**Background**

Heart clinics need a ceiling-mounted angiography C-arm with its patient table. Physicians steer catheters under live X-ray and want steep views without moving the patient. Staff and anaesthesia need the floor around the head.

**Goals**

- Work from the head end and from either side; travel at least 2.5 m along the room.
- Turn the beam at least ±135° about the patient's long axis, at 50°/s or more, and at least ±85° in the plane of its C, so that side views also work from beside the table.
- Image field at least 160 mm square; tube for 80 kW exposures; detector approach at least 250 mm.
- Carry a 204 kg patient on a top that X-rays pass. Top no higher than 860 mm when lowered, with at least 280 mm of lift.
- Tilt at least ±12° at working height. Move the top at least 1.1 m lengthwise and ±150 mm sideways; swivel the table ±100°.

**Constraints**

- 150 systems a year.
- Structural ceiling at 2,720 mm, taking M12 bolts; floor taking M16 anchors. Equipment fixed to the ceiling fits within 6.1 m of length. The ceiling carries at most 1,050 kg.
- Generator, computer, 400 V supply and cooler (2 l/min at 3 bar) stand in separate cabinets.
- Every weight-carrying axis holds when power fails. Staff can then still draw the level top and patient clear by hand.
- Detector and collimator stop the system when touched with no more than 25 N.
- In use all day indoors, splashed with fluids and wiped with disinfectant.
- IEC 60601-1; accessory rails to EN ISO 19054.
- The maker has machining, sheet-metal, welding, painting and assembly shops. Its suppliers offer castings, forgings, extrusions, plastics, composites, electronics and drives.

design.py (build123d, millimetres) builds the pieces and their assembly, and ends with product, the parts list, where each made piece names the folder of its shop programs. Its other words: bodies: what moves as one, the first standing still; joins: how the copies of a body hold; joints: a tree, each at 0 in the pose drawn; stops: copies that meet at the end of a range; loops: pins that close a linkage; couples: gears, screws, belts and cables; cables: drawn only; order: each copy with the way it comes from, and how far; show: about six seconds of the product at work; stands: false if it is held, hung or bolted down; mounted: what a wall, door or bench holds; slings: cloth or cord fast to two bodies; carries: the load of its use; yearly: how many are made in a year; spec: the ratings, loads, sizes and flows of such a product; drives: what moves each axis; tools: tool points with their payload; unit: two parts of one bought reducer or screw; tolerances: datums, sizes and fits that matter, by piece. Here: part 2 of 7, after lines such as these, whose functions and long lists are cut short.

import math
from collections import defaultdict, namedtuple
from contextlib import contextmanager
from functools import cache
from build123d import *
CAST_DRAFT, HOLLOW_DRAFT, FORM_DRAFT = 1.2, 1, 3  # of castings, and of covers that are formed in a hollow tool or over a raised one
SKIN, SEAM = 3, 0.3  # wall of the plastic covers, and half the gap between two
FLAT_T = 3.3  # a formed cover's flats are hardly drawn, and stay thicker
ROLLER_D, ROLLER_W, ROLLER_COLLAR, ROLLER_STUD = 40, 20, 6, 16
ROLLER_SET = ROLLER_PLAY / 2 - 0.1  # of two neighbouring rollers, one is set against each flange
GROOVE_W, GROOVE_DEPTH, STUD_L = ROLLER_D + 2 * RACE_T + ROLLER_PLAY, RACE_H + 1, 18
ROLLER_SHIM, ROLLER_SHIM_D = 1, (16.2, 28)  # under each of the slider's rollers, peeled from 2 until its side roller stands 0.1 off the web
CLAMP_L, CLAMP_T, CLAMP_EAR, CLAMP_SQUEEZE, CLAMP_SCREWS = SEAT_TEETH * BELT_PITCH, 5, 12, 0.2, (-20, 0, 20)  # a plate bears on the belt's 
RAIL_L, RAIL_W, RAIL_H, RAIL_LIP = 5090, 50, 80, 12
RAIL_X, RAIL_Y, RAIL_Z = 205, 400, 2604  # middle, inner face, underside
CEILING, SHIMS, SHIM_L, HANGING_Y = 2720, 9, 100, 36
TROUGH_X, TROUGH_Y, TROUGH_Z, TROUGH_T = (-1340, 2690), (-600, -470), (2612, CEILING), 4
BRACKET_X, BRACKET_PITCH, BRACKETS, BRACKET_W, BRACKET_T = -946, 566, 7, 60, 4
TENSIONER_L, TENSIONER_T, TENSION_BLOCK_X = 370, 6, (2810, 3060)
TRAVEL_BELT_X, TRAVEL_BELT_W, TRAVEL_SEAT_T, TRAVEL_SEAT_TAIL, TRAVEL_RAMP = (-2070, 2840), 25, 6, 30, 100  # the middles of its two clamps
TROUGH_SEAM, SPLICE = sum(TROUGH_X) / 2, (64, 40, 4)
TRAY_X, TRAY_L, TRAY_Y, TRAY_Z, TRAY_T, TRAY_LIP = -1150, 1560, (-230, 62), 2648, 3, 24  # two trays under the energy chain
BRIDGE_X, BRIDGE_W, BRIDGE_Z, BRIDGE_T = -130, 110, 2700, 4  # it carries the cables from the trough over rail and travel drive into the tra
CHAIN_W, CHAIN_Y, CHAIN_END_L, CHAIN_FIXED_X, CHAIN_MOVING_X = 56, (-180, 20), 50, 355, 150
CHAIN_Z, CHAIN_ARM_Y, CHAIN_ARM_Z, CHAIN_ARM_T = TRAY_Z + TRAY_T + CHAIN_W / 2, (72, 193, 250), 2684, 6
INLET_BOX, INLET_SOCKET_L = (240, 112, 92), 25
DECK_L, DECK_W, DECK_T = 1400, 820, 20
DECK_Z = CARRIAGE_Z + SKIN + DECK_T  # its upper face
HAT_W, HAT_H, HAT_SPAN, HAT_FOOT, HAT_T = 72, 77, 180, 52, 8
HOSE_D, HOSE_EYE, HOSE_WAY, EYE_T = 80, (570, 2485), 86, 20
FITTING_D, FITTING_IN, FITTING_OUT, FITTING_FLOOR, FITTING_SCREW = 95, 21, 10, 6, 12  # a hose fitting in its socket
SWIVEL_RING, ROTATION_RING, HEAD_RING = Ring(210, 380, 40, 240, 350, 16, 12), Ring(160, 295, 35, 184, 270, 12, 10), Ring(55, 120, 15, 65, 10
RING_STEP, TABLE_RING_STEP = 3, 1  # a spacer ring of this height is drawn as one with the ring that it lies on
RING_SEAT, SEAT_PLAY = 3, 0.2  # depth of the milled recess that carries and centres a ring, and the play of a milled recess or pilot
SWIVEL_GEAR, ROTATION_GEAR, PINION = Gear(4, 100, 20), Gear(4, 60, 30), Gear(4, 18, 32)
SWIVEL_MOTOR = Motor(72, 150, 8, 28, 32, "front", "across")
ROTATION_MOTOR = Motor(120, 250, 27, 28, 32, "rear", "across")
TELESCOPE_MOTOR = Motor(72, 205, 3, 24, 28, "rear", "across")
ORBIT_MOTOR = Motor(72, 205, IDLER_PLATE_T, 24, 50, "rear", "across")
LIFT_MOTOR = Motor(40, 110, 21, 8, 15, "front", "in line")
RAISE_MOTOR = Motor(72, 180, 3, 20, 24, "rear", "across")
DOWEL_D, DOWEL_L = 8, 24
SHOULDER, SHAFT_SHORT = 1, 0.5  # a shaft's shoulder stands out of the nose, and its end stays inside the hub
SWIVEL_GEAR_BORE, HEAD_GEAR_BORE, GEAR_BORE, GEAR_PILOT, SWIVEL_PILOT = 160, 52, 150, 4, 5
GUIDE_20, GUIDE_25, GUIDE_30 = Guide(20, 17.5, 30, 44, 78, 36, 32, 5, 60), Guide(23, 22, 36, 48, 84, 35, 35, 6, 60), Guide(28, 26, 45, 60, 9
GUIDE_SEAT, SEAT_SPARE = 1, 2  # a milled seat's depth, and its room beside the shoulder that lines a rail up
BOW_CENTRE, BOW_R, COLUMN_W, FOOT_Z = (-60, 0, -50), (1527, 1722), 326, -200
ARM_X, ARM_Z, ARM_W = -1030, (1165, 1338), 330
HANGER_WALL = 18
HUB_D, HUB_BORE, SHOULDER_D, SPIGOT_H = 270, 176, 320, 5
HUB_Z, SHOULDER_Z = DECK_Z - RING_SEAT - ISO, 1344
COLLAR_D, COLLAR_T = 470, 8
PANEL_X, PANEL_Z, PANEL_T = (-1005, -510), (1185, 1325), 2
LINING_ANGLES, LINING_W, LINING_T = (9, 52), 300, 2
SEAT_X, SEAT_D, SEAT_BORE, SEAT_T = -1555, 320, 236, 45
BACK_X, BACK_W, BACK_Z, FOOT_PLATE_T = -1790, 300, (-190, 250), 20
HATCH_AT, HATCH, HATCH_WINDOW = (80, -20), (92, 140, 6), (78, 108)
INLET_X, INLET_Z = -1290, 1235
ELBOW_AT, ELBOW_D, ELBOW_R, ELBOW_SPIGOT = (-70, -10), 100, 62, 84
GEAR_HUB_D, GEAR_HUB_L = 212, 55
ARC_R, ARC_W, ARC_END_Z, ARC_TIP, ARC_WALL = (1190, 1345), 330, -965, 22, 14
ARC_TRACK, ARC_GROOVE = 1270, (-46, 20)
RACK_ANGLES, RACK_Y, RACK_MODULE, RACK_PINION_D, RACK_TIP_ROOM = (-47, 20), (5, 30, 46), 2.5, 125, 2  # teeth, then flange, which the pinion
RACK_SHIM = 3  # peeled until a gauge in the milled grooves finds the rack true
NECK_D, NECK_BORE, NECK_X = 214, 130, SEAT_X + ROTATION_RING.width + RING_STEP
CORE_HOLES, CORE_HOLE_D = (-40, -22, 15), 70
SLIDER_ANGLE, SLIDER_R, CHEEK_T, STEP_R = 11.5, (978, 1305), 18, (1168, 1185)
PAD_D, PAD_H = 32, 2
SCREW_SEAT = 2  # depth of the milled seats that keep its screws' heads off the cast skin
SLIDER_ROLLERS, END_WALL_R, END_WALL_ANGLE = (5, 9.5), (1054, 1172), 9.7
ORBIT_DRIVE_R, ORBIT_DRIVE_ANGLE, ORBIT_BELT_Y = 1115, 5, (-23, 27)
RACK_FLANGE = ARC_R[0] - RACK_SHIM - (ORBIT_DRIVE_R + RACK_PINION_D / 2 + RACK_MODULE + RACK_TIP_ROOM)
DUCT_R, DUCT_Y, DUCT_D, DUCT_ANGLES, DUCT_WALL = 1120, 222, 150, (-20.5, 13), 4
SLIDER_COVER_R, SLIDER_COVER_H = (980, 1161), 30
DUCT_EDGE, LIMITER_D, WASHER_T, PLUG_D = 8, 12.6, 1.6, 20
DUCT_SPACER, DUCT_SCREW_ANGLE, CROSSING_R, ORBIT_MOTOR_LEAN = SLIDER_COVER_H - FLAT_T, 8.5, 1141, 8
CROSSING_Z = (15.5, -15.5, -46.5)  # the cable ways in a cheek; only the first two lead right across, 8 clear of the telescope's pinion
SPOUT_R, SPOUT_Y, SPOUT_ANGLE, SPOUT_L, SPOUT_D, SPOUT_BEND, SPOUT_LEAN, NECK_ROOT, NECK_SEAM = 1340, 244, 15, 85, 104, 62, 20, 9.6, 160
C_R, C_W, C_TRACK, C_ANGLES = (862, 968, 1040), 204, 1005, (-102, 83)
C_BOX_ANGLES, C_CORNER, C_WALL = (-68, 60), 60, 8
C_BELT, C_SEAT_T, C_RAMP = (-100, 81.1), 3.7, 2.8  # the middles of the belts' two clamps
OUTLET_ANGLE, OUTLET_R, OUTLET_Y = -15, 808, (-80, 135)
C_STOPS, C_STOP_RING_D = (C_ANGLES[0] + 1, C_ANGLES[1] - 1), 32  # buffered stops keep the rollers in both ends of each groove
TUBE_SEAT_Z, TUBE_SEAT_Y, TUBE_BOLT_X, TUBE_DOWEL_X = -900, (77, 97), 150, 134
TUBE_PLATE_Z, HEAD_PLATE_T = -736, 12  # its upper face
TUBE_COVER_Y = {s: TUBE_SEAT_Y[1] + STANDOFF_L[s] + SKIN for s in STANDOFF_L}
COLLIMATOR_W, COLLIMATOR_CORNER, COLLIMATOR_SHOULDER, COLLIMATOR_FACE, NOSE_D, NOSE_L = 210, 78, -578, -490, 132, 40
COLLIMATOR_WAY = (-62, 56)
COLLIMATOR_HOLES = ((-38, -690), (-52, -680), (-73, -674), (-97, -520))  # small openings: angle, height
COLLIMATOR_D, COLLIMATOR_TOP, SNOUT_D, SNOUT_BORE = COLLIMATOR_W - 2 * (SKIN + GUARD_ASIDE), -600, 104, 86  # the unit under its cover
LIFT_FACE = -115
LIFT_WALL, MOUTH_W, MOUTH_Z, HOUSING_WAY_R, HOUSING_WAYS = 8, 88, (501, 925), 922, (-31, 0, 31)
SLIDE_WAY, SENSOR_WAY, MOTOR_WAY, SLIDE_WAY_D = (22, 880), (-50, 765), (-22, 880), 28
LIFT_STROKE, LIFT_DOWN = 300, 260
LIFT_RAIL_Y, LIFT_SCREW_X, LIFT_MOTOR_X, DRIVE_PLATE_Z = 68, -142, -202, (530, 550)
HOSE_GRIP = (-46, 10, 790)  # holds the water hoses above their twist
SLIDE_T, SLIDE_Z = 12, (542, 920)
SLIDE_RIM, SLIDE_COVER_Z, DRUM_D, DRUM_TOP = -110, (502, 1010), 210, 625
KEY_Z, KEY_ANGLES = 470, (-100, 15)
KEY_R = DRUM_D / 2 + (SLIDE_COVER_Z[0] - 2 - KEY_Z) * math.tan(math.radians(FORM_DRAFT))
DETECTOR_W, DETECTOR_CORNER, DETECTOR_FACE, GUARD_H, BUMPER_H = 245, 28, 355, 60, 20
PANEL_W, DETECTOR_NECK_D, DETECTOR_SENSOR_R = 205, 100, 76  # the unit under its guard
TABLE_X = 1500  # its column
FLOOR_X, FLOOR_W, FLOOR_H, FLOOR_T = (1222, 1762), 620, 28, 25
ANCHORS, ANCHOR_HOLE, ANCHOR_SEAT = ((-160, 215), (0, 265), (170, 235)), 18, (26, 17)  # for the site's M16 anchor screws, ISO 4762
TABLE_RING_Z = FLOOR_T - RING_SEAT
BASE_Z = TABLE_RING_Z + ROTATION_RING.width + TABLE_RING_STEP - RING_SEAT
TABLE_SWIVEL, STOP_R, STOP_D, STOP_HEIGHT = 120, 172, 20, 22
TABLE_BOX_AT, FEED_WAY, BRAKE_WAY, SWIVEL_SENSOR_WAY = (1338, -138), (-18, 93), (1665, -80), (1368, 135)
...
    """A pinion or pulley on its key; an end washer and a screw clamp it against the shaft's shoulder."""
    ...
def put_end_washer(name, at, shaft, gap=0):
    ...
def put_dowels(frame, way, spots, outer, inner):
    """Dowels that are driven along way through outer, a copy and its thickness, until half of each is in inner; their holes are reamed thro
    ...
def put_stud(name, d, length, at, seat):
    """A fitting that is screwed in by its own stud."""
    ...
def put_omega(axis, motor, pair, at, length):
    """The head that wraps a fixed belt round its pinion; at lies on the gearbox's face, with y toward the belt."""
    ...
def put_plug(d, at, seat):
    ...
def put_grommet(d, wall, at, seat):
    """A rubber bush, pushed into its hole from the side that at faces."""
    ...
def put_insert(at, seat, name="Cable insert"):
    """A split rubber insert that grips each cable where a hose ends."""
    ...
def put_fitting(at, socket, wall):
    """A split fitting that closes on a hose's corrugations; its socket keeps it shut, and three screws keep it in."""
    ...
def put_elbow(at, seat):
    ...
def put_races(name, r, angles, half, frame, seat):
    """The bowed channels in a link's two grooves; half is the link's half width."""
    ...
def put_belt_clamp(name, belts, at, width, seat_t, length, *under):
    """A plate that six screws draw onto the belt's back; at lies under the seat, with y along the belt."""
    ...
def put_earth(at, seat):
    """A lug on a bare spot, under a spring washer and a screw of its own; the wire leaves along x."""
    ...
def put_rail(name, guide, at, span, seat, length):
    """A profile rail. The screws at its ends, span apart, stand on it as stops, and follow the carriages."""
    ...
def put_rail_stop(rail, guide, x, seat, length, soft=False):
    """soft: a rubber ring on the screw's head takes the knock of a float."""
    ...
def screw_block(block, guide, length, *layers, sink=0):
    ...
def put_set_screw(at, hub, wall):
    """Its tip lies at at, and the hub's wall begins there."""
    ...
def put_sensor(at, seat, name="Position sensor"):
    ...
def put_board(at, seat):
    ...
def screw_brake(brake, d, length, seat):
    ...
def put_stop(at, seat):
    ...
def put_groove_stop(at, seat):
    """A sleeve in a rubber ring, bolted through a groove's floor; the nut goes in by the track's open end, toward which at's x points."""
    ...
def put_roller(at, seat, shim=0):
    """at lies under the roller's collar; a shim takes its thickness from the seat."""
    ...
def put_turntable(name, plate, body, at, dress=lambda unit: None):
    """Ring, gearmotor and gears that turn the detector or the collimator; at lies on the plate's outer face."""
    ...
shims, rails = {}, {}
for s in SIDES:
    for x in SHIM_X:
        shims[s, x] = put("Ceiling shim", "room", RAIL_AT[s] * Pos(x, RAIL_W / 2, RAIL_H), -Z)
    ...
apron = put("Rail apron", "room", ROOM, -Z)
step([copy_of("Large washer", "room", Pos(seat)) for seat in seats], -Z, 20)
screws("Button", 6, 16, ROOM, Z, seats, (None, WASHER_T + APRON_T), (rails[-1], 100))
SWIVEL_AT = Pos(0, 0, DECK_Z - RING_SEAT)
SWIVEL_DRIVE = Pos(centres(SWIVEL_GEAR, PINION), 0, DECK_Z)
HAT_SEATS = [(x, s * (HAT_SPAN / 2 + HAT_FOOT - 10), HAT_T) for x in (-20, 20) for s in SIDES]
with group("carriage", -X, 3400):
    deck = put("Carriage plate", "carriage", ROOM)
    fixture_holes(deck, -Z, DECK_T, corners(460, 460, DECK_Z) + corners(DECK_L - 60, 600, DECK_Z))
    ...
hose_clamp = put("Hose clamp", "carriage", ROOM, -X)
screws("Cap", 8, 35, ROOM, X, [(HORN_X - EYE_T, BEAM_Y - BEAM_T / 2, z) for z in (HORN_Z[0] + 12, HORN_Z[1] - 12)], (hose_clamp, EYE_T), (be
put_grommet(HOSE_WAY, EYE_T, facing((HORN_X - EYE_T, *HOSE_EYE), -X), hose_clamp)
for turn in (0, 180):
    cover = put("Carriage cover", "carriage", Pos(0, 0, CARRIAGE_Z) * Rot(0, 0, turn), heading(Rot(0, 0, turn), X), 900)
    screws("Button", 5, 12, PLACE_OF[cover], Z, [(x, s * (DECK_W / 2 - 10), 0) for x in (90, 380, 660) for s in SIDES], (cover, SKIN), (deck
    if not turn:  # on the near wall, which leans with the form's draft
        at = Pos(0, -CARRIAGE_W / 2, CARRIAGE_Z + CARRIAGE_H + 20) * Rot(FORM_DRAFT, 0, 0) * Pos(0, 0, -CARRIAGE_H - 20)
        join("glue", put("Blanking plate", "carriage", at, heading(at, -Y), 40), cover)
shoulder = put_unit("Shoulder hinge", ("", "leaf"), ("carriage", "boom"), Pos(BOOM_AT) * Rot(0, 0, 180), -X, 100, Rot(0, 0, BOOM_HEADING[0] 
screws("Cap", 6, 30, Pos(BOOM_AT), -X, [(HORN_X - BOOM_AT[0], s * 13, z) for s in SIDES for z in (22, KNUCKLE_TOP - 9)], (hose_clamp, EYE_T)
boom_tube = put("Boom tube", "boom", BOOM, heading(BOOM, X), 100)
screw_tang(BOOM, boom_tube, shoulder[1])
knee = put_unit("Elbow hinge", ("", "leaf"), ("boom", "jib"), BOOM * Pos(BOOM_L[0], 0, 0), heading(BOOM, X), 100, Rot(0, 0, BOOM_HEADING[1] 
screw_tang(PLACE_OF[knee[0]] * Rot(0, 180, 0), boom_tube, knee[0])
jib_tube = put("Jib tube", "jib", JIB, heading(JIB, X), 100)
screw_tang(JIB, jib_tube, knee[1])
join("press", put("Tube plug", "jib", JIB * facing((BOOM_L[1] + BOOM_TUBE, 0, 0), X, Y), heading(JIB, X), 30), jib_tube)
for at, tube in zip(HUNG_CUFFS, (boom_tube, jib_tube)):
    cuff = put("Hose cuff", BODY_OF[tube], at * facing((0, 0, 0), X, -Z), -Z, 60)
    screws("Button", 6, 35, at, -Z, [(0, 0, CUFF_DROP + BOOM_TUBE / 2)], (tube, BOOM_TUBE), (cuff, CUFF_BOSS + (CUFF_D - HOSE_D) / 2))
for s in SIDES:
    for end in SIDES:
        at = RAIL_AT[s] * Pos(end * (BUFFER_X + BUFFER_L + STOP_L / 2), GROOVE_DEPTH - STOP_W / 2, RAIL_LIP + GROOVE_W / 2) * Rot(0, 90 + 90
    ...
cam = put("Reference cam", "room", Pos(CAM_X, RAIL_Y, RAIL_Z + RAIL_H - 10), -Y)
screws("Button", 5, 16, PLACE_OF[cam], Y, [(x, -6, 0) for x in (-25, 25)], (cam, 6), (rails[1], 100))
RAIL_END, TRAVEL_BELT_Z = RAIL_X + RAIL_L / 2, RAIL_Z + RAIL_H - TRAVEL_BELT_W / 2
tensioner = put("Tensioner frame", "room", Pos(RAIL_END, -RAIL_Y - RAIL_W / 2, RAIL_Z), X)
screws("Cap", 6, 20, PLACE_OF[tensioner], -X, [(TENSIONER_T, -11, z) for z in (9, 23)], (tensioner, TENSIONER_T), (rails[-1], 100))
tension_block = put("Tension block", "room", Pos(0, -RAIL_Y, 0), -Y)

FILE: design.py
screws("Cap", 10, 80, ROOM, -X, [(RAIL_END + TENSIONER_L, -RAIL_Y - 14, RAIL_Z + 52)], (tensioner, TENSIONER_T), (None, RAIL_END + TENSIONER_L - TENSIONER_T - TENSION_BLOCK_X[1]), (tension_block, 100))  # it sets the belt to 450 N, and is never driven home
TRAVEL_ANCHORS = [facing((x, -RAIL_Y, TRAVEL_BELT_Z), Y, e * Z) for x, e in zip(TRAVEL_BELT_X, SIDES)]
travel_seats = [put("Travel belt seat", "room", at, Y, 30) for at in TRAVEL_ANCHORS]
for seat, under in zip(travel_seats, ((rails[-1], 100), (tension_block, 25))):
    screws("Countersunk", 5, 16, PLACE_OF[seat], -Z, [(0, CLAMP_L / 2 + y, TRAVEL_SEAT_T) for y in (8, TRAVEL_SEAT_TAIL - 8)], (seat, TRAVEL_SEAT_T), under)
travel_belt = put("Travel belt", "room", ROOM, in_place="wound")
for seat in travel_seats:
    put_belt_clamp("Travel belt clamp", [travel_belt], PLACE_OF[seat], TRAVEL_BELT_W, TRAVEL_SEAT_T, 12, (seat, TRAVEL_SEAT_T))
bridge = put("Cable bridge", "room", Pos(BRIDGE_X, 0, 0), path=[Z * 18, -Y * 300])
screws("Button", 6, 16, PLACE_OF[bridge], Y, [(s * 35, -RAIL_Y - RAIL_W - BRIDGE_T, RAIL_Z + RAIL_H - 16) for s in SIDES], (bridge, BRIDGE_T), (rails[-1], RAIL_W))
brackets = [put("Trough bracket", "room", Pos(BRACKET_X + k * BRACKET_PITCH, 0, 0), -Y) for k in range(BRACKETS)]
ceiling_screws = []
for bracket in brackets:
    screws("Button", 6, 16, PLACE_OF[bracket], Y, [(0, -RAIL_Y - RAIL_W - BRACKET_T, RAIL_Z + 32)], (bracket, BRACKET_T), (rails[-1], RAIL_W - GROOVE_DEPTH))
    spots = [(0, TROUGH_Y[0] - BRACKET_T - y, TROUGH_Z[1] - BRACKET_T) for y in (20, 40)]
    for spot in spots:
        hole(bracket, PLACE_OF[bracket], spot, Z, CLEAR[6], 8)
    ceiling_screws += [put("Button screw M6x16", "room", PLACE_OF[bracket] * facing(spot, -Z), -Z, 36) for spot in spots]
CEILING_BOX = Pos(TROUGH_X[1] - 10 - INLET_BOX[0] / 2, TROUGH_Y[0] + 8 + INLET_BOX[1] / 2, TROUGH_Z[0] + TROUGH_T)
with group("inlet trough", X, TROUGH_X[1] - TROUGH_SEAM):  # fitted out on the floor; each trough is run into its brackets from its own end
    inlet_trough = put("Inlet trough", "room", ROOM)
    splice = put("Trough splice", "room", Pos(TROUGH_SEAM, TROUGH_Y[0] + 8, TROUGH_Z[0] + 58), Y, 40)
    ceiling_box = put("Inlet box", "room", CEILING_BOX, Z)
    screws("Button", 5, 16, ROOM, Y, [(TROUGH_X[1] - 30, TROUGH_Y[0], TROUGH_Z[0] + 58 + z) for z in (-9, 9)], (inlet_trough, 8), (ceiling_box, 30))
troughs = [put("Cable trough", "room", ROOM, -X, TROUGH_SEAM - TROUGH_X[0]), inlet_trough]
for trough, s in zip(troughs, SIDES):
    screws("Button", 4, 12, PLACE_OF[splice], Y, [(s * 16, -8, z) for z in (-9, 9)], (trough, 8), (splice, SPLICE[2]))
for bracket in brackets:
    trough = troughs[PLACE_OF[bracket].position.X > TROUGH_SEAM]
    screws("Button", 6, 12, PLACE_OF[bracket], Y, [(0, TROUGH_Y[0] - BRACKET_T, TROUGH_Z[0] + 56)], (bracket, BRACKET_T), (trough, 8))
ceiling_earth = put_earth(facing((TROUGH_X[1] + 35, -RAIL_Y - RAIL_W, RAIL_Z + 40), -Y, Z), (rails[-1], RAIL_W - GROOVE_DEPTH))

# Hanger and swivel drive
GEAR_Z = SWIVEL_RING.width + RING_STEP
with group("hanger", -Z):
    hanger = put("Hanger", "hanger", HANGER)
    put_grommet(HOSE_WAY, 8, HANGER * facing((INLET_X, 0, INLET_Z), -X), hanger)
    collar = put("Swivel collar", "hanger", HANGER * Pos(0, 0, SHOULDER_Z), Z)
    screws("Button", 5, 16, PLACE_OF[collar], -Z, circle((HUB_D + SHOULDER_D) / 2, 4, COLLAR_T), (collar, COLLAR_T), (hanger, 100))
swivel_gear = put("Swivel gear", "hanger", SWIVEL_AT * Pos(0, 0, GEAR_Z), path=[Z * 70, -X * 1000])
fixture_holes(swivel_gear, Z, SWIVEL_PILOT + SWIVEL_GEAR.width, circle(SWIVEL_GEAR_BORE + 22, 6, -SWIVEL_PILOT))
screws("Cap", 12, 90, SWIVEL_AT, -Z, circle(SWIVEL_RING.inner, SWIVEL_RING.count, GEAR_Z + SWIVEL_GEAR.width), (swivel_gear, SWIVEL_GEAR.width), (swivel_ring[1], GEAR_Z), (hanger, 100))
with group("swivel drive", Z):
    swivel_hat = put("Motor bracket", "carriage", SWIVEL_DRIVE)
    swivel_motor = put_gearmotor("Swivel gearmotor", SWIVEL_MOTOR, ("carriage", "swivel pinion"), SWIVEL_DRIVE * facing((0, 0, HAT_H), -Z, X), (swivel_hat, HAT_T), 6, 16, 180 / PINION.teeth)
    swivel_pinion = put_hub("Pinion", SWIVEL_MOTOR, swivel_motor[1])
screws("Cap", 8, 20, SWIVEL_DRIVE, -Z, HAT_SEATS, (swivel_hat, HAT_T), (deck, DECK_T))
put_dowels(SWIVEL_DRIVE, -Z, [(0, y, 0) for _, y, _ in HAT_SEATS[:2]], (swivel_hat, HAT_T), deck)  # reamed once the backlash is set
with group("chain arm", Z):
    chain_arm = put("Chain arm", "carriage", Pos(CHAIN_MOVING_X, 0, 0))
    chain_moving = put("Moving chain end", "carriage", Pos(CHAIN_MOVING_X, CHAIN_Y[1], CHAIN_Z + 1), Z)
    screws("Cap", 6, 16, PLACE_OF[chain_arm], Z, [(s * 14, CHAIN_ARM_Y[0] + 20, CHAIN_ARM_Z - CHAIN_ARM_T) for s in SIDES], (chain_arm, CHAIN_ARM_T), (chain_moving, 16))
screws("Cap", 8, 20, PLACE_OF[chain_arm], -Z, [(s * 16, CHAIN_ARM_Y[2] - 16, DECK_Z + CHAIN_ARM_T) for s in SIDES], (chain_arm, CHAIN_ARM_T), (deck, DECK_T))
with group("chain tray", -X, TRAY_L):  # the trays are run in over the carriage lengthwise
    trays = [put("Chain tray", "room", Pos(TRAY_X + TRAY_L / 2, 0, 0))]
    chain_fixed = put("Fixed chain end", "room", Pos(CHAIN_FIXED_X, CHAIN_Y[0], CHAIN_Z), X, 120)
    screws("Button", 5, 12, PLACE_OF[chain_fixed], Z, corners(CHAIN_END_L - 20, CHAIN_W - 12, TRAY_Z - CHAIN_Z), (trays[0], TRAY_T), (chain_fixed, 18))
trays.append(put("Chain tray", "room", PLACE_OF[trays[0]] * Pos(TRAY_L, 0, 0), X, TRAY_L))
screws("Button", 5, 12, PLACE_OF[bridge], -Y, [(s * 35, TRAY_Y[0], BRIDGE_Z - 22) for s in SIDES], (trays[0], TRAY_T), (bridge, BRIDGE_T))
for k in range(-2, 3):  # for the ceiling's own screws
    hole(trays[0], PLACE_OF[trays[0]], (k * 360, TRAY_Y[0] - 30, CEILING - TRAY_T), Z, CLEAR[6], 8)
for s in SIDES:
    panel = put("Arm panel", "hanger", HANGER * Pos(0, s * (ARM_W + PANEL_T) / 2, 0), heading(HANGER, s * Y))
    screws("Button", 4, 10, HANGER, -s * Y, [(x, s * (ARM_W / 2 + PANEL_T), sum(PANEL_Z) / 2) for x in (PANEL_X[0] + 18, PANEL_X[1] - 18)], (panel, PANEL_T), (hanger, HANGER_WALL))
    join("glue", put("Column panel", "hanger", HANGER * Pos(0, s * (COLUMN_W + PANEL_T) / 2, 0), heading(HANGER, s * Y)), hanger)
BOW, LINING_R = HANGER * Pos(BOW_CENTRE), BOW_R[0] + LINING_T
lining = put("Hanger lining", "hanger", BOW, heading(BOW, -polar(1, sum(LINING_ANGLES) / 2)))
for angle in (LINING_ANGLES[0] + 1, LINING_ANGLES[1] - 1):
    screws("Button", 4, 10, BOW * Rot(0, angle, 0), -X, [(-BOW_R[0], s * (LINING_W / 2 - 20), 0) for s in SIDES], (lining, LINING_T), (hanger, HANGER_WALL - LINING_T))

# Rotation joint and arc
ROTATION_AT = HANGER * facing((SEAT_X, 0, 0), X, Z)
rotation_ring = put_ring("Rotation bearing", ROTATION_RING, ("hanger", "arc"), ROTATION_AT, (hanger, 100), 40, heading(HANGER, X))
ARC_RACE, C_RACE = (ARC_GROOVE[0] + 0.6, ARC_GROOVE[1] - 0.6), (C_STOPS[0] + 1, C_STOPS[1] - 1)
with group("arc", heading(HANGER, X)):
    arc = put("Arc", "arc", ARC)
    put_races("Arc race", ARC_TRACK, ARC_RACE, ARC_W / 2, ARC, (arc, ARC_WALL - 1))
    stations, y = [ARC * Rot(0, RACK_ANGLES[0] + 1.5 + 8 * k, 0) for k in range(9)], sum(RACK_Y[1:]) / 2
    lean = y * slope(CAST_DRAFT)
    for at in stations:
        put("Rack shim", "arc", at * facing((-ARC_R[0] - lean, y, 0), (1, slope(CAST_DRAFT), 0)), heading(at, X), 20)
    rack = put("Telescope rack", "arc", ARC, heading(ARC, X))
    for at in stations:
        screws("Countersunk", 6, 20, at, -X, [(RACK_FLANGE + RACK_SHIM - ARC_R[0], y, 0)], (rack, RACK_FLANGE + lean), (None, RACK_SHIM), (arc, ARC_WALL + 1))
    arc_earth = put_earth(ARC * facing((NECK_X - SPIGOT_H, 0, (NECK_BORE + ROTATION_RING.bore) / 4), -X, -Z), (arc, 100))
    for angle in CORE_HOLES:
        put_plug(CORE_HOLE_D, ARC * Rot(0, angle, 0) * facing((-ARC_R[1], 0, 0), -X), arc)
rotation_sensor = put_sensor(HANGER * facing((SEAT_X - SEAT_T, -100, 100), -X, (0, 1, 1)), (hanger, 22))
rotation_gear = put("Rotation gear", "arc", HANGER * facing((SEAT_X, 0, 0), -X, Z), heading(HANGER, -X), 300)
screws("Cap", 10, 140, ROTATION_AT, Z, circle(ROTATION_RING.inner, ROTATION_RING.count, -GEAR_HUB_L - ROTATION_GEAR.width), (rotation_gear, GEAR_HUB_L + ROTATION_GEAR.width), (rotation_ring[1], ROTATION_RING.width + RING_STEP), (arc, 100))
with group("rotation drive", heading(HANGER, -X)):
    foot_plate = put("Foot plate", "hanger", HANGER)
    at = HANGER * facing((BACK_X, 0, centres(ROTATION_GEAR, PINION)), X, -Z)
    motor_pins = [at * Pos(0, s * ROTATION_MOTOR.box / 3, 0) for s in SIDES]
    for name, place in zip(("Dowel", "Diamond pin"), motor_pins):  # the diamond's lands stand square to the line between the two
        hole(foot_plate, place, (0, 0, -FOOT_PLATE_T), Z, DOWEL_D, FOOT_PLATE_T + 5)
        join("press", put(name, "hanger", place * Pos(0, 0, -DOWEL_L / 2), heading(at, Z), DOWEL_L), foot_plate)
    rotation_motor = put_gearmotor("Rotation gearmotor", ROTATION_MOTOR, ("hanger", "rotation pinion"), at, (foot_plate, FOOT_PLATE_T), 10, 35, 180 / PINION.teeth, through="Cap")
    rotation_pinion = put_hub("Pinion", ROTATION_MOTOR, rotation_motor[1])
    for place in motor_pins:
        hole(rotation_motor[0], place, (0, 0, 0), Z, DOWEL_D, DOWEL_L / 2 + 4)
put_dowels(HANGER, X, [(BACK_X, s * (BACK_W / 2 - 11), z) for s, z in zip(SIDES, (105, -60))], (foot_plate, FOOT_PLATE_T), hanger)
screws("Cap", 10, 40, HANGER, X, [(BACK_X - FOOT_PLATE_T, s * (BACK_W / 2 - 11), z) for s in SIDES for z in (BACK_Z[0] + 20, 60, 150, BACK_Z[1] - 20)], (foot_plate, FOOT_PLATE_T), (hanger, 100))
at = HANGER * facing((BACK_X - FOOT_PLATE_T, *HATCH_AT), X, Z)
with group("hatch", heading(HANGER, -X)):
    hatch = put("Board hatch", "hanger", at)
    foot_board = put_board(at, (hatch, HATCH[2]))
screws("Button", 4, 12, at, Z, corners(HATCH[1] - 14, HATCH[0] - 30, -HATCH[2]), (hatch, HATCH[2]), (foot_plate, FOOT_PLATE_T))
FOOT_ELBOW = HANGER * facing((BACK_X - FOOT_PLATE_T, *ELBOW_AT), -X, (0, -0.6, -0.8))
put_elbow(FOOT_ELBOW, foot_plate)

# The C with its tube and detector
C_X, C_Y, C_Z = (heading(C_ARM, way) for way in (X, Y, Z))

LIFT_SPAN = LIFT_STROKE + GUIDE_20.block_l + HEADS["Cap"][5][0]
LIFT_RAIL_Z = DRIVE_PLATE_Z[1] + 10 + LIFT_SPAN / 2
LIFT_BLOCK_Z, SLIDE_X = LIFT_RAIL_Z - LIFT_STROKE / 2 + LIFT_DOWN, LIFT_FACE + GUIDE_20.over
NUT_Z, PULLEY_Z = DRIVE_PLATE_Z[1] + 15 + LIFT_DOWN, DRIVE_PLATE_Z[1] - LIFT_MOTOR.nose - SHOULDER
SLIDE_W = C_W - 2 * SKIN - 2 * (SLIDE_X + SLIDE_T - SLIDE_RIM) * slope(FORM_DRAFT)
STANDOFFS, COVER_STANDOFFS = [(x, TUBE_SEAT_Z - 10) for x in (-60, 60)], {-1: "Near standoff", 1: "Far standoff"}
OUTLET = C_ARM * Rot(0, OUTLET_ANGLE, 0) * Pos(-OUTLET_R, 0, 0)
C_ELBOW = OUTLET * facing((0, OUTLET_Y[1], 0), Y, (-0.5, 0, -0.87))
OUTLET_ENTRY = OUTLET * facing((OUTLET_R - C_R[0], 0, 0), X, Z)
C_ANCHORS = [Rot(0, angle, 0) * facing((-C_R[2], 0, 0), -X, -e * Y) for angle, e in zip(C_BELT, SIDES)]
C_BELTS_W = ORBIT_BELT_Y[1] - ORBIT_BELT_Y[0]
C_SEAT_W = C_BELTS_W + 2 * CLAMP_EAR + 32
BUMPER_Z = DETECTOR_FACE + GUARD_H
detector_keys, bumpers, head_guards = [], [], []


def close_detector(detector):
    seats = corners(PANEL_W - 24, PANEL_W - 24)
    head_guards.append(put_sensor(HEAD * Pos(0, DETECTOR_SENSOR_R, BUMPER_Z + BUMPER_H), (detector, 30), "Proximity sensor"))
    cover = put("Detector cover", "detector", HEAD, C_Z)
    screws("Button", 3, 10, HEAD * Pos(0, 0, BUMPER_Z + BUMPER_H + FLAT_T), -Z, seats, (cover, FLAT_T), (detector, 30))
    for angle in KEY_ANGLES:
        at = HEAD * Rot(0, 0, angle) * Pos(KEY_R, 0, KEY_Z) * Rot(0, -FORM_DRAFT, 0) * facing((0, 0, 0), X, Z)
        hole(cover, at, (0, 0, 0), -Z, 12, 9)
        detector_keys.append(put("Detector key", "detector", at, heading(at, Z), 30))
        join("glue", detector_keys[-1], cover)
    bumpers.append(put("Detector bumper", "detector", HEAD * Pos(0, 0, BUMPER_Z), -C_Z))
    join("glue", bumpers[-1], cover, put("Detector guard", "detector", HEAD, -C_Z))  # the guard floats on it, and touches nothing else


with group("C", heading(SLIDER, X), 400):
    track = put("C track", "C", C_ARM)
    c_box = put("C box", "C", C_ARM, C_X)
    tube_seats = {s: put("Tube seat", "C", C_ARM * Pos(0, s * sum(TUBE_SEAT_Y) / 2, 0), C_Z) for s in SIDES}
    join("weld", track, c_box, *tube_seats.values())  # MIG, dressed flush
    put_races("C race", C_TRACK, C_RACE, C_W / 2, C_ARM, (track, 10))
    for s in SIDES:
        for e, angle in zip(SIDES, C_STOPS):
            put_groove_stop(C_ARM * Rot(0, angle, 0) * facing((-C_TRACK, s * (C_W / 2 - GROOVE_DEPTH), 0), s * Y, e * Z), (track, 10))
    at = C_ARM * Rot(0, C_ANGLES[1], 0)
    join("glue", end_cap := put("C end cap", "C", at, heading(at, Z)), track)
    c_seats = [put("Belt seat", "C", C_ARM * Pos(0, sum(ORBIT_BELT_Y) / 2, 0) * at, heading(C_ARM * at, Z), 30) for at in C_ANCHORS]
    for seat in c_seats:
        screws("Countersunk", 5, 12, PLACE_OF[seat], -Z, [(s * (C_SEAT_W / 2 - 8), 0, C_SEAT_T) for s in SIDES], (seat, C_SEAT_T), (track, 10))
    c_belts = [put("Orbit belt", "C", C_ARM * Pos(0, y - s * C_BELTS_W / 4, 0), in_place="wound") for y, s in zip(ORBIT_BELT_Y, SIDES)]  # either holds the C alone
    for seat in c_seats:
        put_belt_clamp("Belt clamp", c_belts, PLACE_OF[seat], C_BELTS_W, C_SEAT_T, 20, (seat, C_SEAT_T), (track, 10))
    hole(c_box, OUTLET, (OUTLET_R - C_R[0], 0, 0), -X, BUNDLE_D, -C_WALL - 4)
    put_insert(OUTLET_ENTRY, c_box)
    outlet = put("Cable outlet", "C", OUTLET, heading(OUTLET, X))
    screws("Button", 5, 12, OUTLET, -X, [(OUTLET_R - C_R[0] + 7, 0, s * 62) for s in SIDES], (outlet, 4.8), (c_box, C_WALL + 1))
    put_elbow(C_ELBOW, outlet)

    tube = put("X-ray tube", "C", C_ARM, C_Z)
    for s in SIDES:
        put_dowels(C_ARM, -Z, [(s * TUBE_DOWEL_X, s * sum(TUBE_SEAT_Y) / 2, TUBE_SEAT_Z)], (tube, 15), tube_seats[s])
        screws("Cap", 10, 35, C_ARM, -Z, [(e * TUBE_BOLT_X, s * sum(TUBE_SEAT_Y) / 2, TUBE_SEAT_Z + 15) for e in SIDES], (tube, 15), (tube_seats[s], 50))
    with group("collimator head", C_Z):
        tube_plate = put("Tube plate", "C", C_ARM * Pos(0, 0, TUBE_PLATE_Z))
        put_grommet(LEAD_WAY, HEAD_PLATE_T, PLACE_OF[tube_plate] * Pos(*COLLIMATOR_WAY), tube_plate)
        collimator, collimator_motor, collimator_pinion, collimator_gear = put_turntable("Collimator", tube_plate, "collimator", PLACE_OF[tube_plate])
    screws("Button", 6, 20, C_ARM, -Z, corners(250, 50, TUBE_PLATE_Z), (tube_plate, HEAD_PLATE_T), (tube, 25))
    tube_guards = {s: put_sensor(C_ARM * facing((0, s * TUBE_SEAT_Y[1], TUBE_SEAT_Z - 18), s * Y, X), (tube_seats[s], 20), "Proximity sensor") for s in SIDES}
    for s, name in zip(SIDES, ("Near tube cover", "Far tube cover")):
        posts = [put(COVER_STANDOFFS[s], "C", C_ARM * facing((x, s * TUBE_SEAT_Y[1], z), s * Y), s * C_Y, 40) for x, z in STANDOFFS]
        cover = put(name, "C", C_ARM, s * C_Y, 250)
        for post in posts:
            tapped(tube_seats[s], PLACE_OF[post], (0, 0, 0), -Z, 5, 8, 20)
            screws("Button", 5, 12, PLACE_OF[post], -Z, [(0, 0, TUBE_COVER_Y[s] - TUBE_SEAT_Y[1])], (cover, SKIN), (post, 60))
    head_guards.append(put_sensor(HEAD * Pos(0, (COLLIMATOR_D + SNOUT_D) / 4, COLLIMATOR_TOP), (collimator, 30), "Proximity sensor"))
    join("glue", nose_bumper := put("Collimator bumper", "collimator", HEAD * Pos(0, 0, COLLIMATOR_FACE - SKIN - BUMPER_H), C_Z), collimator)
    cover = put("Collimator cover", "collimator", HEAD, C_Z, 300)
    screws("Button", 3, 10, HEAD, -Z, circle((SNOUT_D + SNOUT_BORE) / 2, 4, COLLIMATOR_FACE, 0), (cover, SKIN), (nose_bumper, BUMPER_H))
    for angle, z in COLLIMATOR_HOLES:
        hole(cover, HEAD * Rot(0, 0, angle), (0.6 * (COLLIMATOR_W if z < COLLIMATOR_SHOULDER else NOSE_D), 0, z), -X, 5, 30)

    housing = put("Lift housing", "C", C_ARM, C_X)
    for at in (C_ARM * Rot(0, angle, 0) for angle in (66, 72, 78)):  # driven through the track's outer wall
        for s in SIDES:
            hole(track, at, (-C_R[2], s * 55, 0), X, PLUG_D, 18)
        screws("Cap", 10, 25, at, X, [(-C_R[1] - C_WALL, s * 55, 0) for s in SIDES], (track, C_WALL), (housing, 100), reach=100)
        for s in SIDES:
            put_plug(PLUG_D, at * facing((-C_R[2], s * 55, 0), -X), track)
    for y in HOUSING_WAYS:
        hole(housing, C_ARM * Rot(0, C_BOX_ANGLES[1], 0), (-HOUSING_WAY_R, y, 2), Z, WAY_D, 34)
    with group("lift drive", C_X):
        drive_plate = put("Lift drive plate", "C", C_ARM * Pos(0, 0, DRIVE_PLATE_Z[0]))
        SCREW_AT = C_ARM * Pos(LIFT_SCREW_X, 0, DRIVE_PLATE_Z[1])
        support = put_unit("Screw support", ("", "inner ring"), ("C", "lift screw"), SCREW_AT, C_Z)
        screws("Cap", 4, 20, SCREW_AT, -Z, corners(32, 32, 10), (support[0], 10), (drive_plate, 20))
        lift_screw = put_unit("Lift", ("lead screw", "lead nut"), ("lift screw", "slide"), SCREW_AT, C_Z, turned=Pos(0, 0, NUT_Z - DRIVE_PLATE_Z[1]))
        join("press", lift_screw[0], support[1])
        nut_arm = put("Nut arm", "slide", C_ARM * Pos(LIFT_SCREW_X, 0, NUT_Z + 10), C_Z)
        screws("Cap", 5, 30, PLACE_OF[nut_arm], -Z, [(x, y, 20) for x, y, _ in circle(38, 4)], (nut_arm, 20), (lift_screw[1], 10))
        lift_motor = put_gearmotor("Lift motor", LIFT_MOTOR, ("C", "lift rotor"), C_ARM * facing((LIFT_MOTOR_X, 0, DRIVE_PLATE_Z[1]), -Z, X), (drive_plate, 20), 4, 20)
        pulleys = [put_hub("Screw pulley", LIFT_MOTOR, lift_screw[0], C_ARM * facing((LIFT_SCREW_X, 0, PULLEY_Z), -Z, X)), put_hub("Motor pulley", LIFT_MOTOR, lift_motor[1])]
        lift_belt = put("Lift belt", "C", C_ARM * Pos(0, 0, PULLEY_Z - 12), in_place="wound")
        c_earth = put_earth(C_ARM * facing((-173, 30, DRIVE_PLATE_Z[0]), -Z, -X), (drive_plate, 20))
    screws("Button", 6, 20, C_ARM, -X, [(LIFT_FACE + 6, s * y, sum(DRIVE_PLATE_Z) / 2) for s in SIDES for y in (56, 82)], (drive_plate, 6), (housing, 20))
    lift_blocks, lift_stops = [], []
    for s in SIDES:
        at = C_ARM * facing((LIFT_FACE, s * LIFT_RAIL_Y, LIFT_RAIL_Z), X, Z)
        rail = put_rail("Lift rail", GUIDE_20, at, LIFT_SPAN, (housing, 20), 20)
        lift_blocks.append(put("Lift carriage", "slide", at * Pos(LIFT_BLOCK_Z - LIFT_RAIL_Z, 0, 0), C_Z, 200))
        lift_stops = [put_rail_stop(rail, GUIDE_20, e * LIFT_SPAN / 2, (housing, 20), 30) for e in SIDES]
    with group("slide", C_X):
        slide = put("Lift slide", "slide", C_ARM)
        for way, d in ((SLIDE_WAY, SLIDE_WAY_D), (SENSOR_WAY, LEAD_WAY), (MOTOR_WAY, LEAD_WAY)):
            put_grommet(d, SLIDE_T, C_ARM * facing((SLIDE_X, *way), -X), slide)
        detector_plate = put("Detector plate", "slide", C_ARM * facing((0, 0, SLIDE_Z[0] - HEAD_PLATE_T), -Z, X), -C_Z)
        screws("Cap", 6, 25, C_ARM, Z, [(SLIDE_X + SLIDE_T / 2, y, SLIDE_Z[0] - HEAD_PLATE_T) for y in (-36, 0, 36)], (detector_plate, HEAD_PLATE_T), (slide, 100))
        detector, detector_motor, detector_pinion, detector_gear = put_turntable("Flat detector", detector_plate, "detector", PLACE_OF[detector_plate], close_detector)
        put_stud("Cable clamp", 5, 8, C_ARM * facing((SLIDE_X + SLIDE_T, *HOSE_GRIP[1:]), X, Y), (slide, SLIDE_T))
        slide_board = put_board(C_ARM * facing((SLIDE_X + SLIDE_T, 0, 660), X, Y), (slide, SLIDE_T))
        lift_sensor = put_sensor(C_ARM * facing((SLIDE_X, SENSOR_WAY[0], SENSOR_WAY[1] + 35), -X, Z), (slide, SLIDE_T))
    for block in lift_blocks:
        screw_block(block, GUIDE_20, 12, (slide, SLIDE_T), sink=6)
    screws("Cap", 6, 25, C_ARM, -X, [(SLIDE_X + SLIDE_T, s * 14, NUT_Z + 20) for s in SIDES], (slide, SLIDE_T), (nut_arm, 30))
    join("glue", way_cover := put("Way cover", "slide", C_ARM, in_place="opened"), slide, end_cap)  # hook-and-loop tape, as on the table's bellows
    slide_cover = put("Slide cover", "slide", C_ARM, C_X, 300)
    for s in SIDES:
        screws("Button", 4, 12, C_ARM, -s * Y, [(SLIDE_X + SLIDE_T / 2, s * (SLIDE_W / 2 + SKIN + 0.5), z) for z in (670, 900)], (slide_cover, SKIN + 0.5), (slide, 100))
    join("glue", put("Detector grip", "slide", C_ARM, C_Y, 60), slide_cover)

# Slider: two like halves close round the arc and the C
CHEEK_Y, OUTER_CHEEK_Y = C_W / 2 + ROLLER_COLLAR, ARC_W / 2 + ROLLER_COLLAR
WALL_ANGLE = (END_WALL_ANGLE + SLIDER_ANGLE) / 2
HALF_AT = {-1: SLIDER, 1: SLIDER * Rot(180, 0, 0)}
halves, orbit_motors, orbit_sensors = {}, {}, {}
for s, axis, motor, reads in ((-1, "orbit", ORBIT_MOTOR, (C_R[2] + 16, -1)), (1, "telescope", TELESCOPE_MOTOR, (ARC_R[0] - 24, -4.5))):
    at = HALF_AT[s]
    with group(f"{axis} half", heading(at, -Y)):
        halves[s] = put("Slider half", "slider", at)
        for r, y in ((C_TRACK, CHEEK_Y), (ARC_TRACK, OUTER_CHEEK_Y)):
            for lean, angle in ((lean, e * a) for e in SIDES for lean, a in zip(SIDES, SLIDER_ROLLERS)):
                put_roller(at * facing(polar(r + lean * ROLLER_SET, angle, -y), Y), (halves[s], CHEEK_T), ROLLER_SHIM)
        orbit_sensors[axis] = put_sensor(at * facing(polar(*reads, -CHEEK_Y - PAD_H), Y, Z), (halves[s], CHEEK_T - PAD_H))
        place = at * facing(polar(ORBIT_DRIVE_R, ORBIT_DRIVE_ANGLE, -CHEEK_Y), Y, polar(1, -90 - ORBIT_MOTOR_LEAN))
        orbit_motors[axis] = put_gearmotor(f"{axis.capitalize()} gearmotor", motor, ("slider", f"{axis} pinion"), place, (halves[s], CHEEK_T), 8, 30, through="Cap", sink=SCREW_SEAT)
        if axis == "orbit":
            orbit_pinion, orbit_idlers = put_omega(axis, motor, orbit_motors[axis], at * facing(polar(ORBIT_DRIVE_R, ORBIT_DRIVE_ANGLE, motor.box - CHEEK_Y), Y, polar(1, ORBIT_DRIVE_ANGLE + 90)), 16)
        else:
            telescope_pinion = put_hub("Telescope pinion", motor, orbit_motors[axis][1])
        for e in SIDES:
            hole(halves[s], at, polar(ORBIT_DRIVE_R, e * WALL_ANGLE), -Y, DOWEL_D, 16)
        join("press", put("Dowel", "slider", at * facing(polar(ORBIT_DRIVE_R, WALL_ANGLE, -DOWEL_L / 2), Y), heading(at, Y), 30), halves[s])
for s in SIDES:
    seats = [polar(r, WALL_ANGLE, SCREW_SEAT - CHEEK_Y - CHEEK_T) for r in (1085, 1145)]
    screws("Cap", 12, 150, HALF_AT[s], Y, seats, (halves[s], CHEEK_Y + CHEEK_T - SCREW_SEAT), (halves[-s], 100), sink=SCREW_SEAT)
SPOUT = Rot(0, SPOUT_ANGLE, 0) * Pos(-SPOUT_R, -SPOUT_Y, 0) * Rot(0, SPOUT_LEAN, 0)
DUCT_FLAT = CHEEK_Y + CHEEK_T + SLIDER_COVER_H

for s in SIDES:
    at = HALF_AT[s]
    spacers = [put("Duct spacer", "slider", at * facing(polar(DUCT_R, e * DUCT_SCREW_ANGLE, -CHEEK_Y - CHEEK_T), -Y), heading(at, -Y), 40) for e in SIDES]
    cover = put("Slider cover", "slider", at, heading(at, -Y))
    with group(f"duct {s + 1}", heading(at, -Y), 150):
        duct = put("Slider duct", "slider", at)
        hole(duct, mouth := at * SPOUT * facing((0, 0, -SPOUT_L), -Z, Y), (0, 0, 0), -Z, FITTING_D, -12)
        put_insert(mouth * Pos(0, 0, FITTING_FLOOR - FITTING_IN), put_fitting(mouth, duct, DUCT_WALL))
    for z in CROSSING_Z:
        hole(halves[s], at, (-CROSSING_R, -CHEEK_Y - CHEEK_T, z), Y, WAY_D, CHEEK_T + 11)
        hole(cover, at, (-CROSSING_R, -DUCT_FLAT, z), Y, WAY_D, 13)
        hole(duct, at, (-CROSSING_R, -DUCT_FLAT, z), -Y, WAY_D, 15)
    for spacer in spacers:
        place, top = PLACE_OF[spacer], SLIDER_COVER_H + DUCT_WALL
        hole(duct, place, (0, 0, DUCT_Y + DUCT_D / 2 - CHEEK_Y - CHEEK_T), -Z, PLUG_D, 16)  # for the driver
        for wall, z in ((duct, top), (cover, SLIDER_COVER_H)):
            hole(wall, place, (0, 0, z), -Z, LIMITER_D + 0.4, 10)
        put("Large washer", "slider", place * Pos(0, 0, top), heading(place, Z), 160)
        screws("Cap", 6, 50, place, -Z, [(0, 0, top + WASHER_T)], (None, top + WASHER_T), (halves[s], CHEEK_T), reach=110)
        put_plug(PLUG_D, place * Pos(0, 0, DUCT_Y + DUCT_D / 2 - CHEEK_Y - CHEEK_T), duct)

# Table: floor plate, pedestal and lift
TABLE_AT, TABLE_RING_AT = Pos(TABLE_X, 0, FLOOR_T), Pos(TABLE_X, 0, TABLE_RING_Z)
STOP_ANGLE = 2 * math.degrees(math.asin(STOP_D / 2 / STOP_R))
BASE_TOP, HALF = BASE_Z + BASE_T, PEDESTAL_W / 2
floor_plate = put("Floor plate", "room", ROOM, Z)
fixture_holes(floor_plate, -Z, FLOOR_T, [(TABLE_X + x, y, z) for x, y, z in corners(260, 300, FLOOR_T)])
for x, y in ((x, s * y) for x, y in ANCHORS for s in SIDES):
    hole(floor_plate, TABLE_AT, (x, y, 0), -Z, ANCHOR_SEAT[0], -ANCHOR_SEAT[1])
    hole(floor_plate, TABLE_AT, (x, y, -ANCHOR_SEAT[1]), -Z, ANCHOR_HOLE, FLOOR_T - ANCHOR_SEAT[1] + 8)
table_ring = put_unit("Table bearing", ("inner ring", "outer ring"), ("room", "pedestal"), TABLE_RING_AT, Z)
screws("Cap", 10, 40, TABLE_RING_AT, -Z, circle(ROTATION_RING.inner, ROTATION_RING.count, ROTATION_RING.width - 11), (table_ring[0], ROTATION_RING.width - 11), (floor_plate, TABLE_RING_Z), sink=11)
index_bushes = {}
for angle in range(-TABLE_SWIVEL, TABLE_SWIVEL + 1, BOLT_STEP):
    at = TABLE_AT * Rot(0, 0, angle) * Pos(BOLT_R, 0, 0)
    hole(floor_plate, at, (0, 0, 0), -Z, INDEX_D, INDEX_L + 1 + 0.3 * INDEX_D)
    index_bushes[angle] = copy_of("Index bush", "room", at)
    join("press", index_bushes[angle], floor_plate)
step(index_bushes.values(), Z, 80)
floor_stop = put_stop(TABLE_AT * Pos(-STOP_R, 0, 0), (floor_plate, FLOOR_T))
join("rests", put("Floor cover", "room", ROOM, Z), floor_plate)
RAISE_RAIL_L, RAISE_RAIL_Y = POST_TOP - BASE_TOP - 3, POST[1] / 2 - POST_SEAT
RAISE_BLOCKS = RAISE_RAIL_L - RAISE_STROKE - GUIDE_30.block_l  # between the middles of two carriages
RAISE_SCREW_Z = BASE_TOP + shaft_z(RAISE_MOTOR) + SHOULDER
RAISE_NUT_Z = RAISE_SCREW_Z + RAISE_COLLAR + RAISE_DOWN


def put_raise_stop(z):
    return put_stop(facing((TABLE_X - POST[0] / 2, RAISE_STOP_Y, z), -X), (post, POST_WALL))


with group("column", Z):
    base = put("Column base", "pedestal", Pos(0, 0, BASE_Z))
    post = put("Column", "pedestal", Pos(TABLE_X, 0, 0), Z)
    fixture_holes(base, Z, BASE_T, [(x, s * 172, 0) for x in (1415, 1680) for s in SIDES])
    for s in SIDES:
        fixture_holes(post, -s * Y, POST_WALL, [(e * 16, s * POST[1] / 2, BASE_TOP + 50 + 150 * k) for e in SIDES for k in range(4)])
    join("weld", base, post)  # MAG fillet weld, run out before the rails' seats
    raise_blocks = {s: [] for s in SIDES}
    for s, x in ((s, e * RAISE_RAIL_X) for s in SIDES for e in SIDES):
        at = facing((TABLE_X + x, s * RAISE_RAIL_Y, POST_TOP - RAISE_RAIL_L / 2), s * Y, Z)
        put_rail("Column rail", GUIDE_30, at, RAISE_RAIL_L - 16, (post, POST_WALL - POST_SEAT), 30)
        raise_blocks[s] += [put("Column carriage", "ram", at * Pos(RAISE_DOWN - RAISE_STROKE / 2 + e * RAISE_BLOCKS / 2, 0, 0), Z, 480) for e in SIDES]
    raise_stops = [put_raise_stop(RAM_PLATE_Z[0] - RAISE_DOWN - STOP_D / 2)]
    swivel_lock = put_unit("Swivel lock", ("", "bolt"), ("pedestal", "bolt"), facing((TABLE_X + BOLT_R, 0, BASE_Z), -Z, Y), -Z)
    screw_brake(swivel_lock[0], 8, 30, (base, BASE_T))
    put_dowels(PLACE_OF[swivel_lock[0]], Z, [(s * (BRAKE[0] / 2 - 12), 0, 0) for s in SIDES], (base, BASE_T), swivel_lock[0])
    table_sensor = put_sensor(facing((TABLE_X - 195, 60, BASE_Z), -Z, Y), (base, BASE_T))
    TABLE_BOX = Pos(*TABLE_BOX_AT, BASE_TOP)
    table_box = put("Connector box", "pedestal", TABLE_BOX, Z)
    screws("Cap", 4, 40, TABLE_BOX, -Z, corners(*BOX_HOLES), (table_box, BOX[2]), (base, BASE_T))
    table_earth = put_earth(TABLE_BOX * Pos(90, -16, 0) * Rot(0, 0, 180), (base, BASE_T))
    raise_motor = put_gearmotor("Table lift gearmotor", RAISE_MOTOR, ("pedestal", "table screw"), facing((*RAISE_SCREW, BASE_TOP), Z, Y), (base, BASE_T), 6, 35, through="Countersunk")  # the floor's stop passes under their heads
    hole(post, ROOM, (TABLE_X - POST[0] / 2, *FEED_WAY), X, 25, POST_WALL + 10)  # the site's cable comes up through the bearing, and out here
    for way in (BRAKE_WAY, SWIVEL_SENSOR_WAY):
        hole(base, ROOM, (*way, BASE_TOP), -Z, LEAD_WAY, BASE_T + 6)
        put_grommet(LEAD_WAY, BASE_T, Pos(*way, BASE_TOP), base)
    table_stops = [put_stop(TABLE_AT * Rot(0, 0, s * (TABLE_SWIVEL + STOP_ANGLE)) * facing((-STOP_R, 0, BASE_Z - FLOOR_T), -Z), (base, BASE_T)) for s in SIDES]
    panel_posts = {s: put("Panel post", "pedestal", Pos(PANEL_SCREW[0], s * (HALF - PANEL_SHEET - PANEL_POST / 2), BASE_TOP) * Rot(0, 0, 90 - 90 * s), Z) for s in SIDES}
    for upright in panel_posts.values():
        screws("Countersunk", 6, 35, PLACE_OF[upright], Z, [(0, 0, -BASE_T)], (base, BASE_T), (upright, 100))
for seat in circle(ROTATION_RING.outer, ROTATION_RING.count, BASE_TOP - FLOOR_T, 0):
    screws("Cap", 10, 40, TABLE_AT, -Z, [seat], (base, BASE_T - RING_SEAT), (table_ring[1], ROTATION_RING.width))
raise_screw = put_unit("Table", ("ball screw", "ball nut"), ("table screw", "ram"), facing((*RAISE_SCREW, RAISE_SCREW_Z), Z, Y), Z, turned=Pos(0, 0, RAISE_NUT_Z - RAISE_SCREW_Z))
put_set_screw(PLACE_OF[raise_screw[0]] * facing((0, -RAISE_MOTOR.shaft / 2, RAISE_MOTOR.hub / 2), -Y), raise_screw[0], 11)

# Table: the ram. Each cheek is screwed to its own four carriages, and the plate that ties them takes up their distance in its holes
PIVOT = facing((TABLE_X, 0, PIVOT_Z), Y, X)  # its y points down
RAM_Y = RAISE_RAIL_Y + GUIDE_30.over - GUIDE_SEAT  # the cheeks' inner faces
LUG_Y = RAM_Y + CHEEK_PLATE_T + BUSH_FLANGE
PIN_L, TILT_PIN_L = LUG_Y + LUG_W + 0.2 - RAM_Y, EYE_W + 0.4 + 2 * LUG_W
TRUNNION, TILT_EYE = Vector(TABLE_X + TILT_FOOT[0], 0, TILT_FOOT[1]), Vector(TABLE_X + TILT_ARM, 0, PIVOT_Z)
CYLINDER, CYLINDER_L = facing(TRUNNION, TILT_EYE - TRUNNION, Y), (TILT_EYE - TRUNNION).length
TILT_STROKE = [(point(PIVOT * Rot(0, 0, angle), TILT_ARM, 0, 0) - TRUNNION).length - CYLINDER_L for angle in (TILT, -TILT)]
cheeks, pins, lugs = {}, {}, {}
for s, name in zip(SIDES, ("Near cheek", "Far cheek")):
    if s > 0:
        tilt_cylinder = put_unit("Tilt cylinder", ("", "rod"), ("tilt cylinder", "tilt rod"), CYLINDER, Y, 250)
    with group(name.lower(), s * Y):
        cheeks[s] = put(name, "ram", PIVOT * Pos(0, 0, s * (RAM_Y + CHEEK_PLATE_T / 2)))
        fixture_holes(cheeks[s], Z, CHEEK_PLATE_T, [(e * 60, y, -CHEEK_PLATE_T / 2) for e in SIDES for y in (80, 185)])
        pins[s] = put("Pivot pin", "ram", facing((TABLE_X, s * RAM_Y, PIVOT_Z), s * Y), s * Y, 80)
        join("weld", pins[s], cheeks[s])  # from inside
        join("press", put("Pivot bush", "ram", facing(TRUNNION + Y * s * (RAM_Y + GUIDE_SEAT - BUSH_FLANGE), s * Y), -s * Y, 50), cheeks[s])
    for block in raise_blocks[s]:
        screw_block(block, GUIDE_30, 35, (cheeks[s], CHEEK_PLATE_T - GUIDE_SEAT))
with group("ram plate", Z, 380):
    ram_plate = put("Ram plate", "ram", Pos(TABLE_X - CHEEK_HALF - RAM_PLATE_T, 0, 0))
    nut_bracket = put("Nut bracket", "ram", Pos(*RAISE_SCREW, RAISE_NUT_Z + 12), -X)
    join("weld", ram_plate, nut_bracket)  # MAG fillet welds
for s in SIDES:
    screws("Cap", 10, 40, PLACE_OF[ram_plate], X, [(0, s * (RAM_Y + CHEEK_PLATE_T / 2), RAM_PLATE_Z[0] + 14 + 40 * k) for k in range(3)], (ram_plate, RAM_PLATE_T), (cheeks[s], 100))
screws("Cap", 8, 30, PLACE_OF[nut_bracket], -Z, [(x, y, 20) for x, y, _ in circle(65, 4)], (nut_bracket, 20), (raise_screw[1], 12))
raise_stops.append(put_raise_stop(RAM_PLATE_Z[1] - RAM_NOTCH + RAISE_STROKE - RAISE_DOWN + STOP_D / 2))
ram_earths = [put_earth(facing((TABLE_X + 50, RAM_Y + CHEEK_PLATE_T, z), Y, X), (cheeks[1], CHEEK_PLATE_T)) for z in (530, 560)]

# Table: cradle, pedestal panels and bellows
tilt_pin = put("Tilt pin", "cradle", facing(TILT_EYE - Y * TILT_PIN_L / 2, Y), Y)
tilt_lugs = {}
for s in SIDES:
    with group(f"pivot lug {s + 1}", s * Y, 100):
        lugs[s] = put("Pivot lug", "cradle", PIVOT * Pos(0, 0, s * (LUG_Y + LUG_W / 2)))
        join("press", put("Pivot bush", "cradle", facing((TABLE_X, s * (LUG_Y - BUSH_FLANGE), PIVOT_Z), s * Y), -s * Y, 50), lugs[s])
    put_end_washer("Shaft washer", PLACE_OF[pins[s]] * Pos(0, 0, PIN_L), pins[s])
    tilt_lugs[s] = put("Tilt lug", "cradle", PIVOT * Pos(TILT_ARM, 0, s * (TILT_PIN_L - LUG_W) / 2), s * Y, 60)
    put_end_washer("Shaft washer", facing(TILT_EYE + Y * s * TILT_PIN_L / 2, s * Y), tilt_pin)
CRADLE_T = CRADLE_Z[1] - CRADLE_Z[0]
cradle = put("Cradle plate", "cradle", Pos(0, 0, CRADLE_Z[0]), Z)
fixture_holes(cradle, -Z, CRADLE_T, [(x, s * 205, CRADLE_T) for x in (1440, 1690) for s in SIDES])
for s in SIDES:
    for lug, stations in ((lugs[s], (-70, 55, 90)), (tilt_lugs[s], (-38, 38))):
        x, y, _ = PLACE_OF[lug].position
        screws("Cap", 12, 45, ROOM, -Z, [(x + k, y, CRADLE_Z[1] - 13) for k in stations], (cradle, CRADLE_T - 13), (lug, 40), sink=13)
cradle_earth = put_earth(facing((TABLE_X + 190, 120, CRADLE_Z[0]), -Z, -X), (cradle, CRADLE_T))


def screw_panel(panel, y, seats, under, length):
    for s in SIDES:
        screws("Button", 4, length, ROOM, -s * Y, [(x, s * y, z) for x, z in seats], (panel, PANEL_SHEET), under)


def clinch(panel, y, seats):
    """Nuts in a panel whose inside lies at y, for the hood that laps over it."""
    for s, (x, z) in ((s, seat) for s in SIDES for seat in seats):
        hole(panel, ROOM, (x, s * y, z), s * Y, 5.4, 5)
        join("press", put("Clinch nut", "pedestal", facing((x, s * y, z), -s * Y), -s * Y, 10), panel)


def screw_hood(y, length, seats, *hoods):
    for s in SIDES:
        for k, hood in enumerate(hoods):
            for x, z in seats:
                hole(hood, ROOM, (x, s * (y - k * PANEL_SHEET), z), -s * Y, CLEAR[4], 5)
        step([copy_of(f"Button screw M4x{length}", "pedestal", facing((x, s * y, z), s * Y)) for x, z in seats], s * Y, length + 20)


HOOD_SCREW_Z = REAR_HOOD_Z + HOOD_FLOOR_T / 2
REAR_NUT, FRONT_NUT = (SEAM_X + 13, HOOD_SCREW_Z), (SEAM_X - 10, HOOD_SCREW_Z)
SOCKET = facing((PEDESTAL_X[1], SOCKET_Y, SOCKET_Z), X, Z)
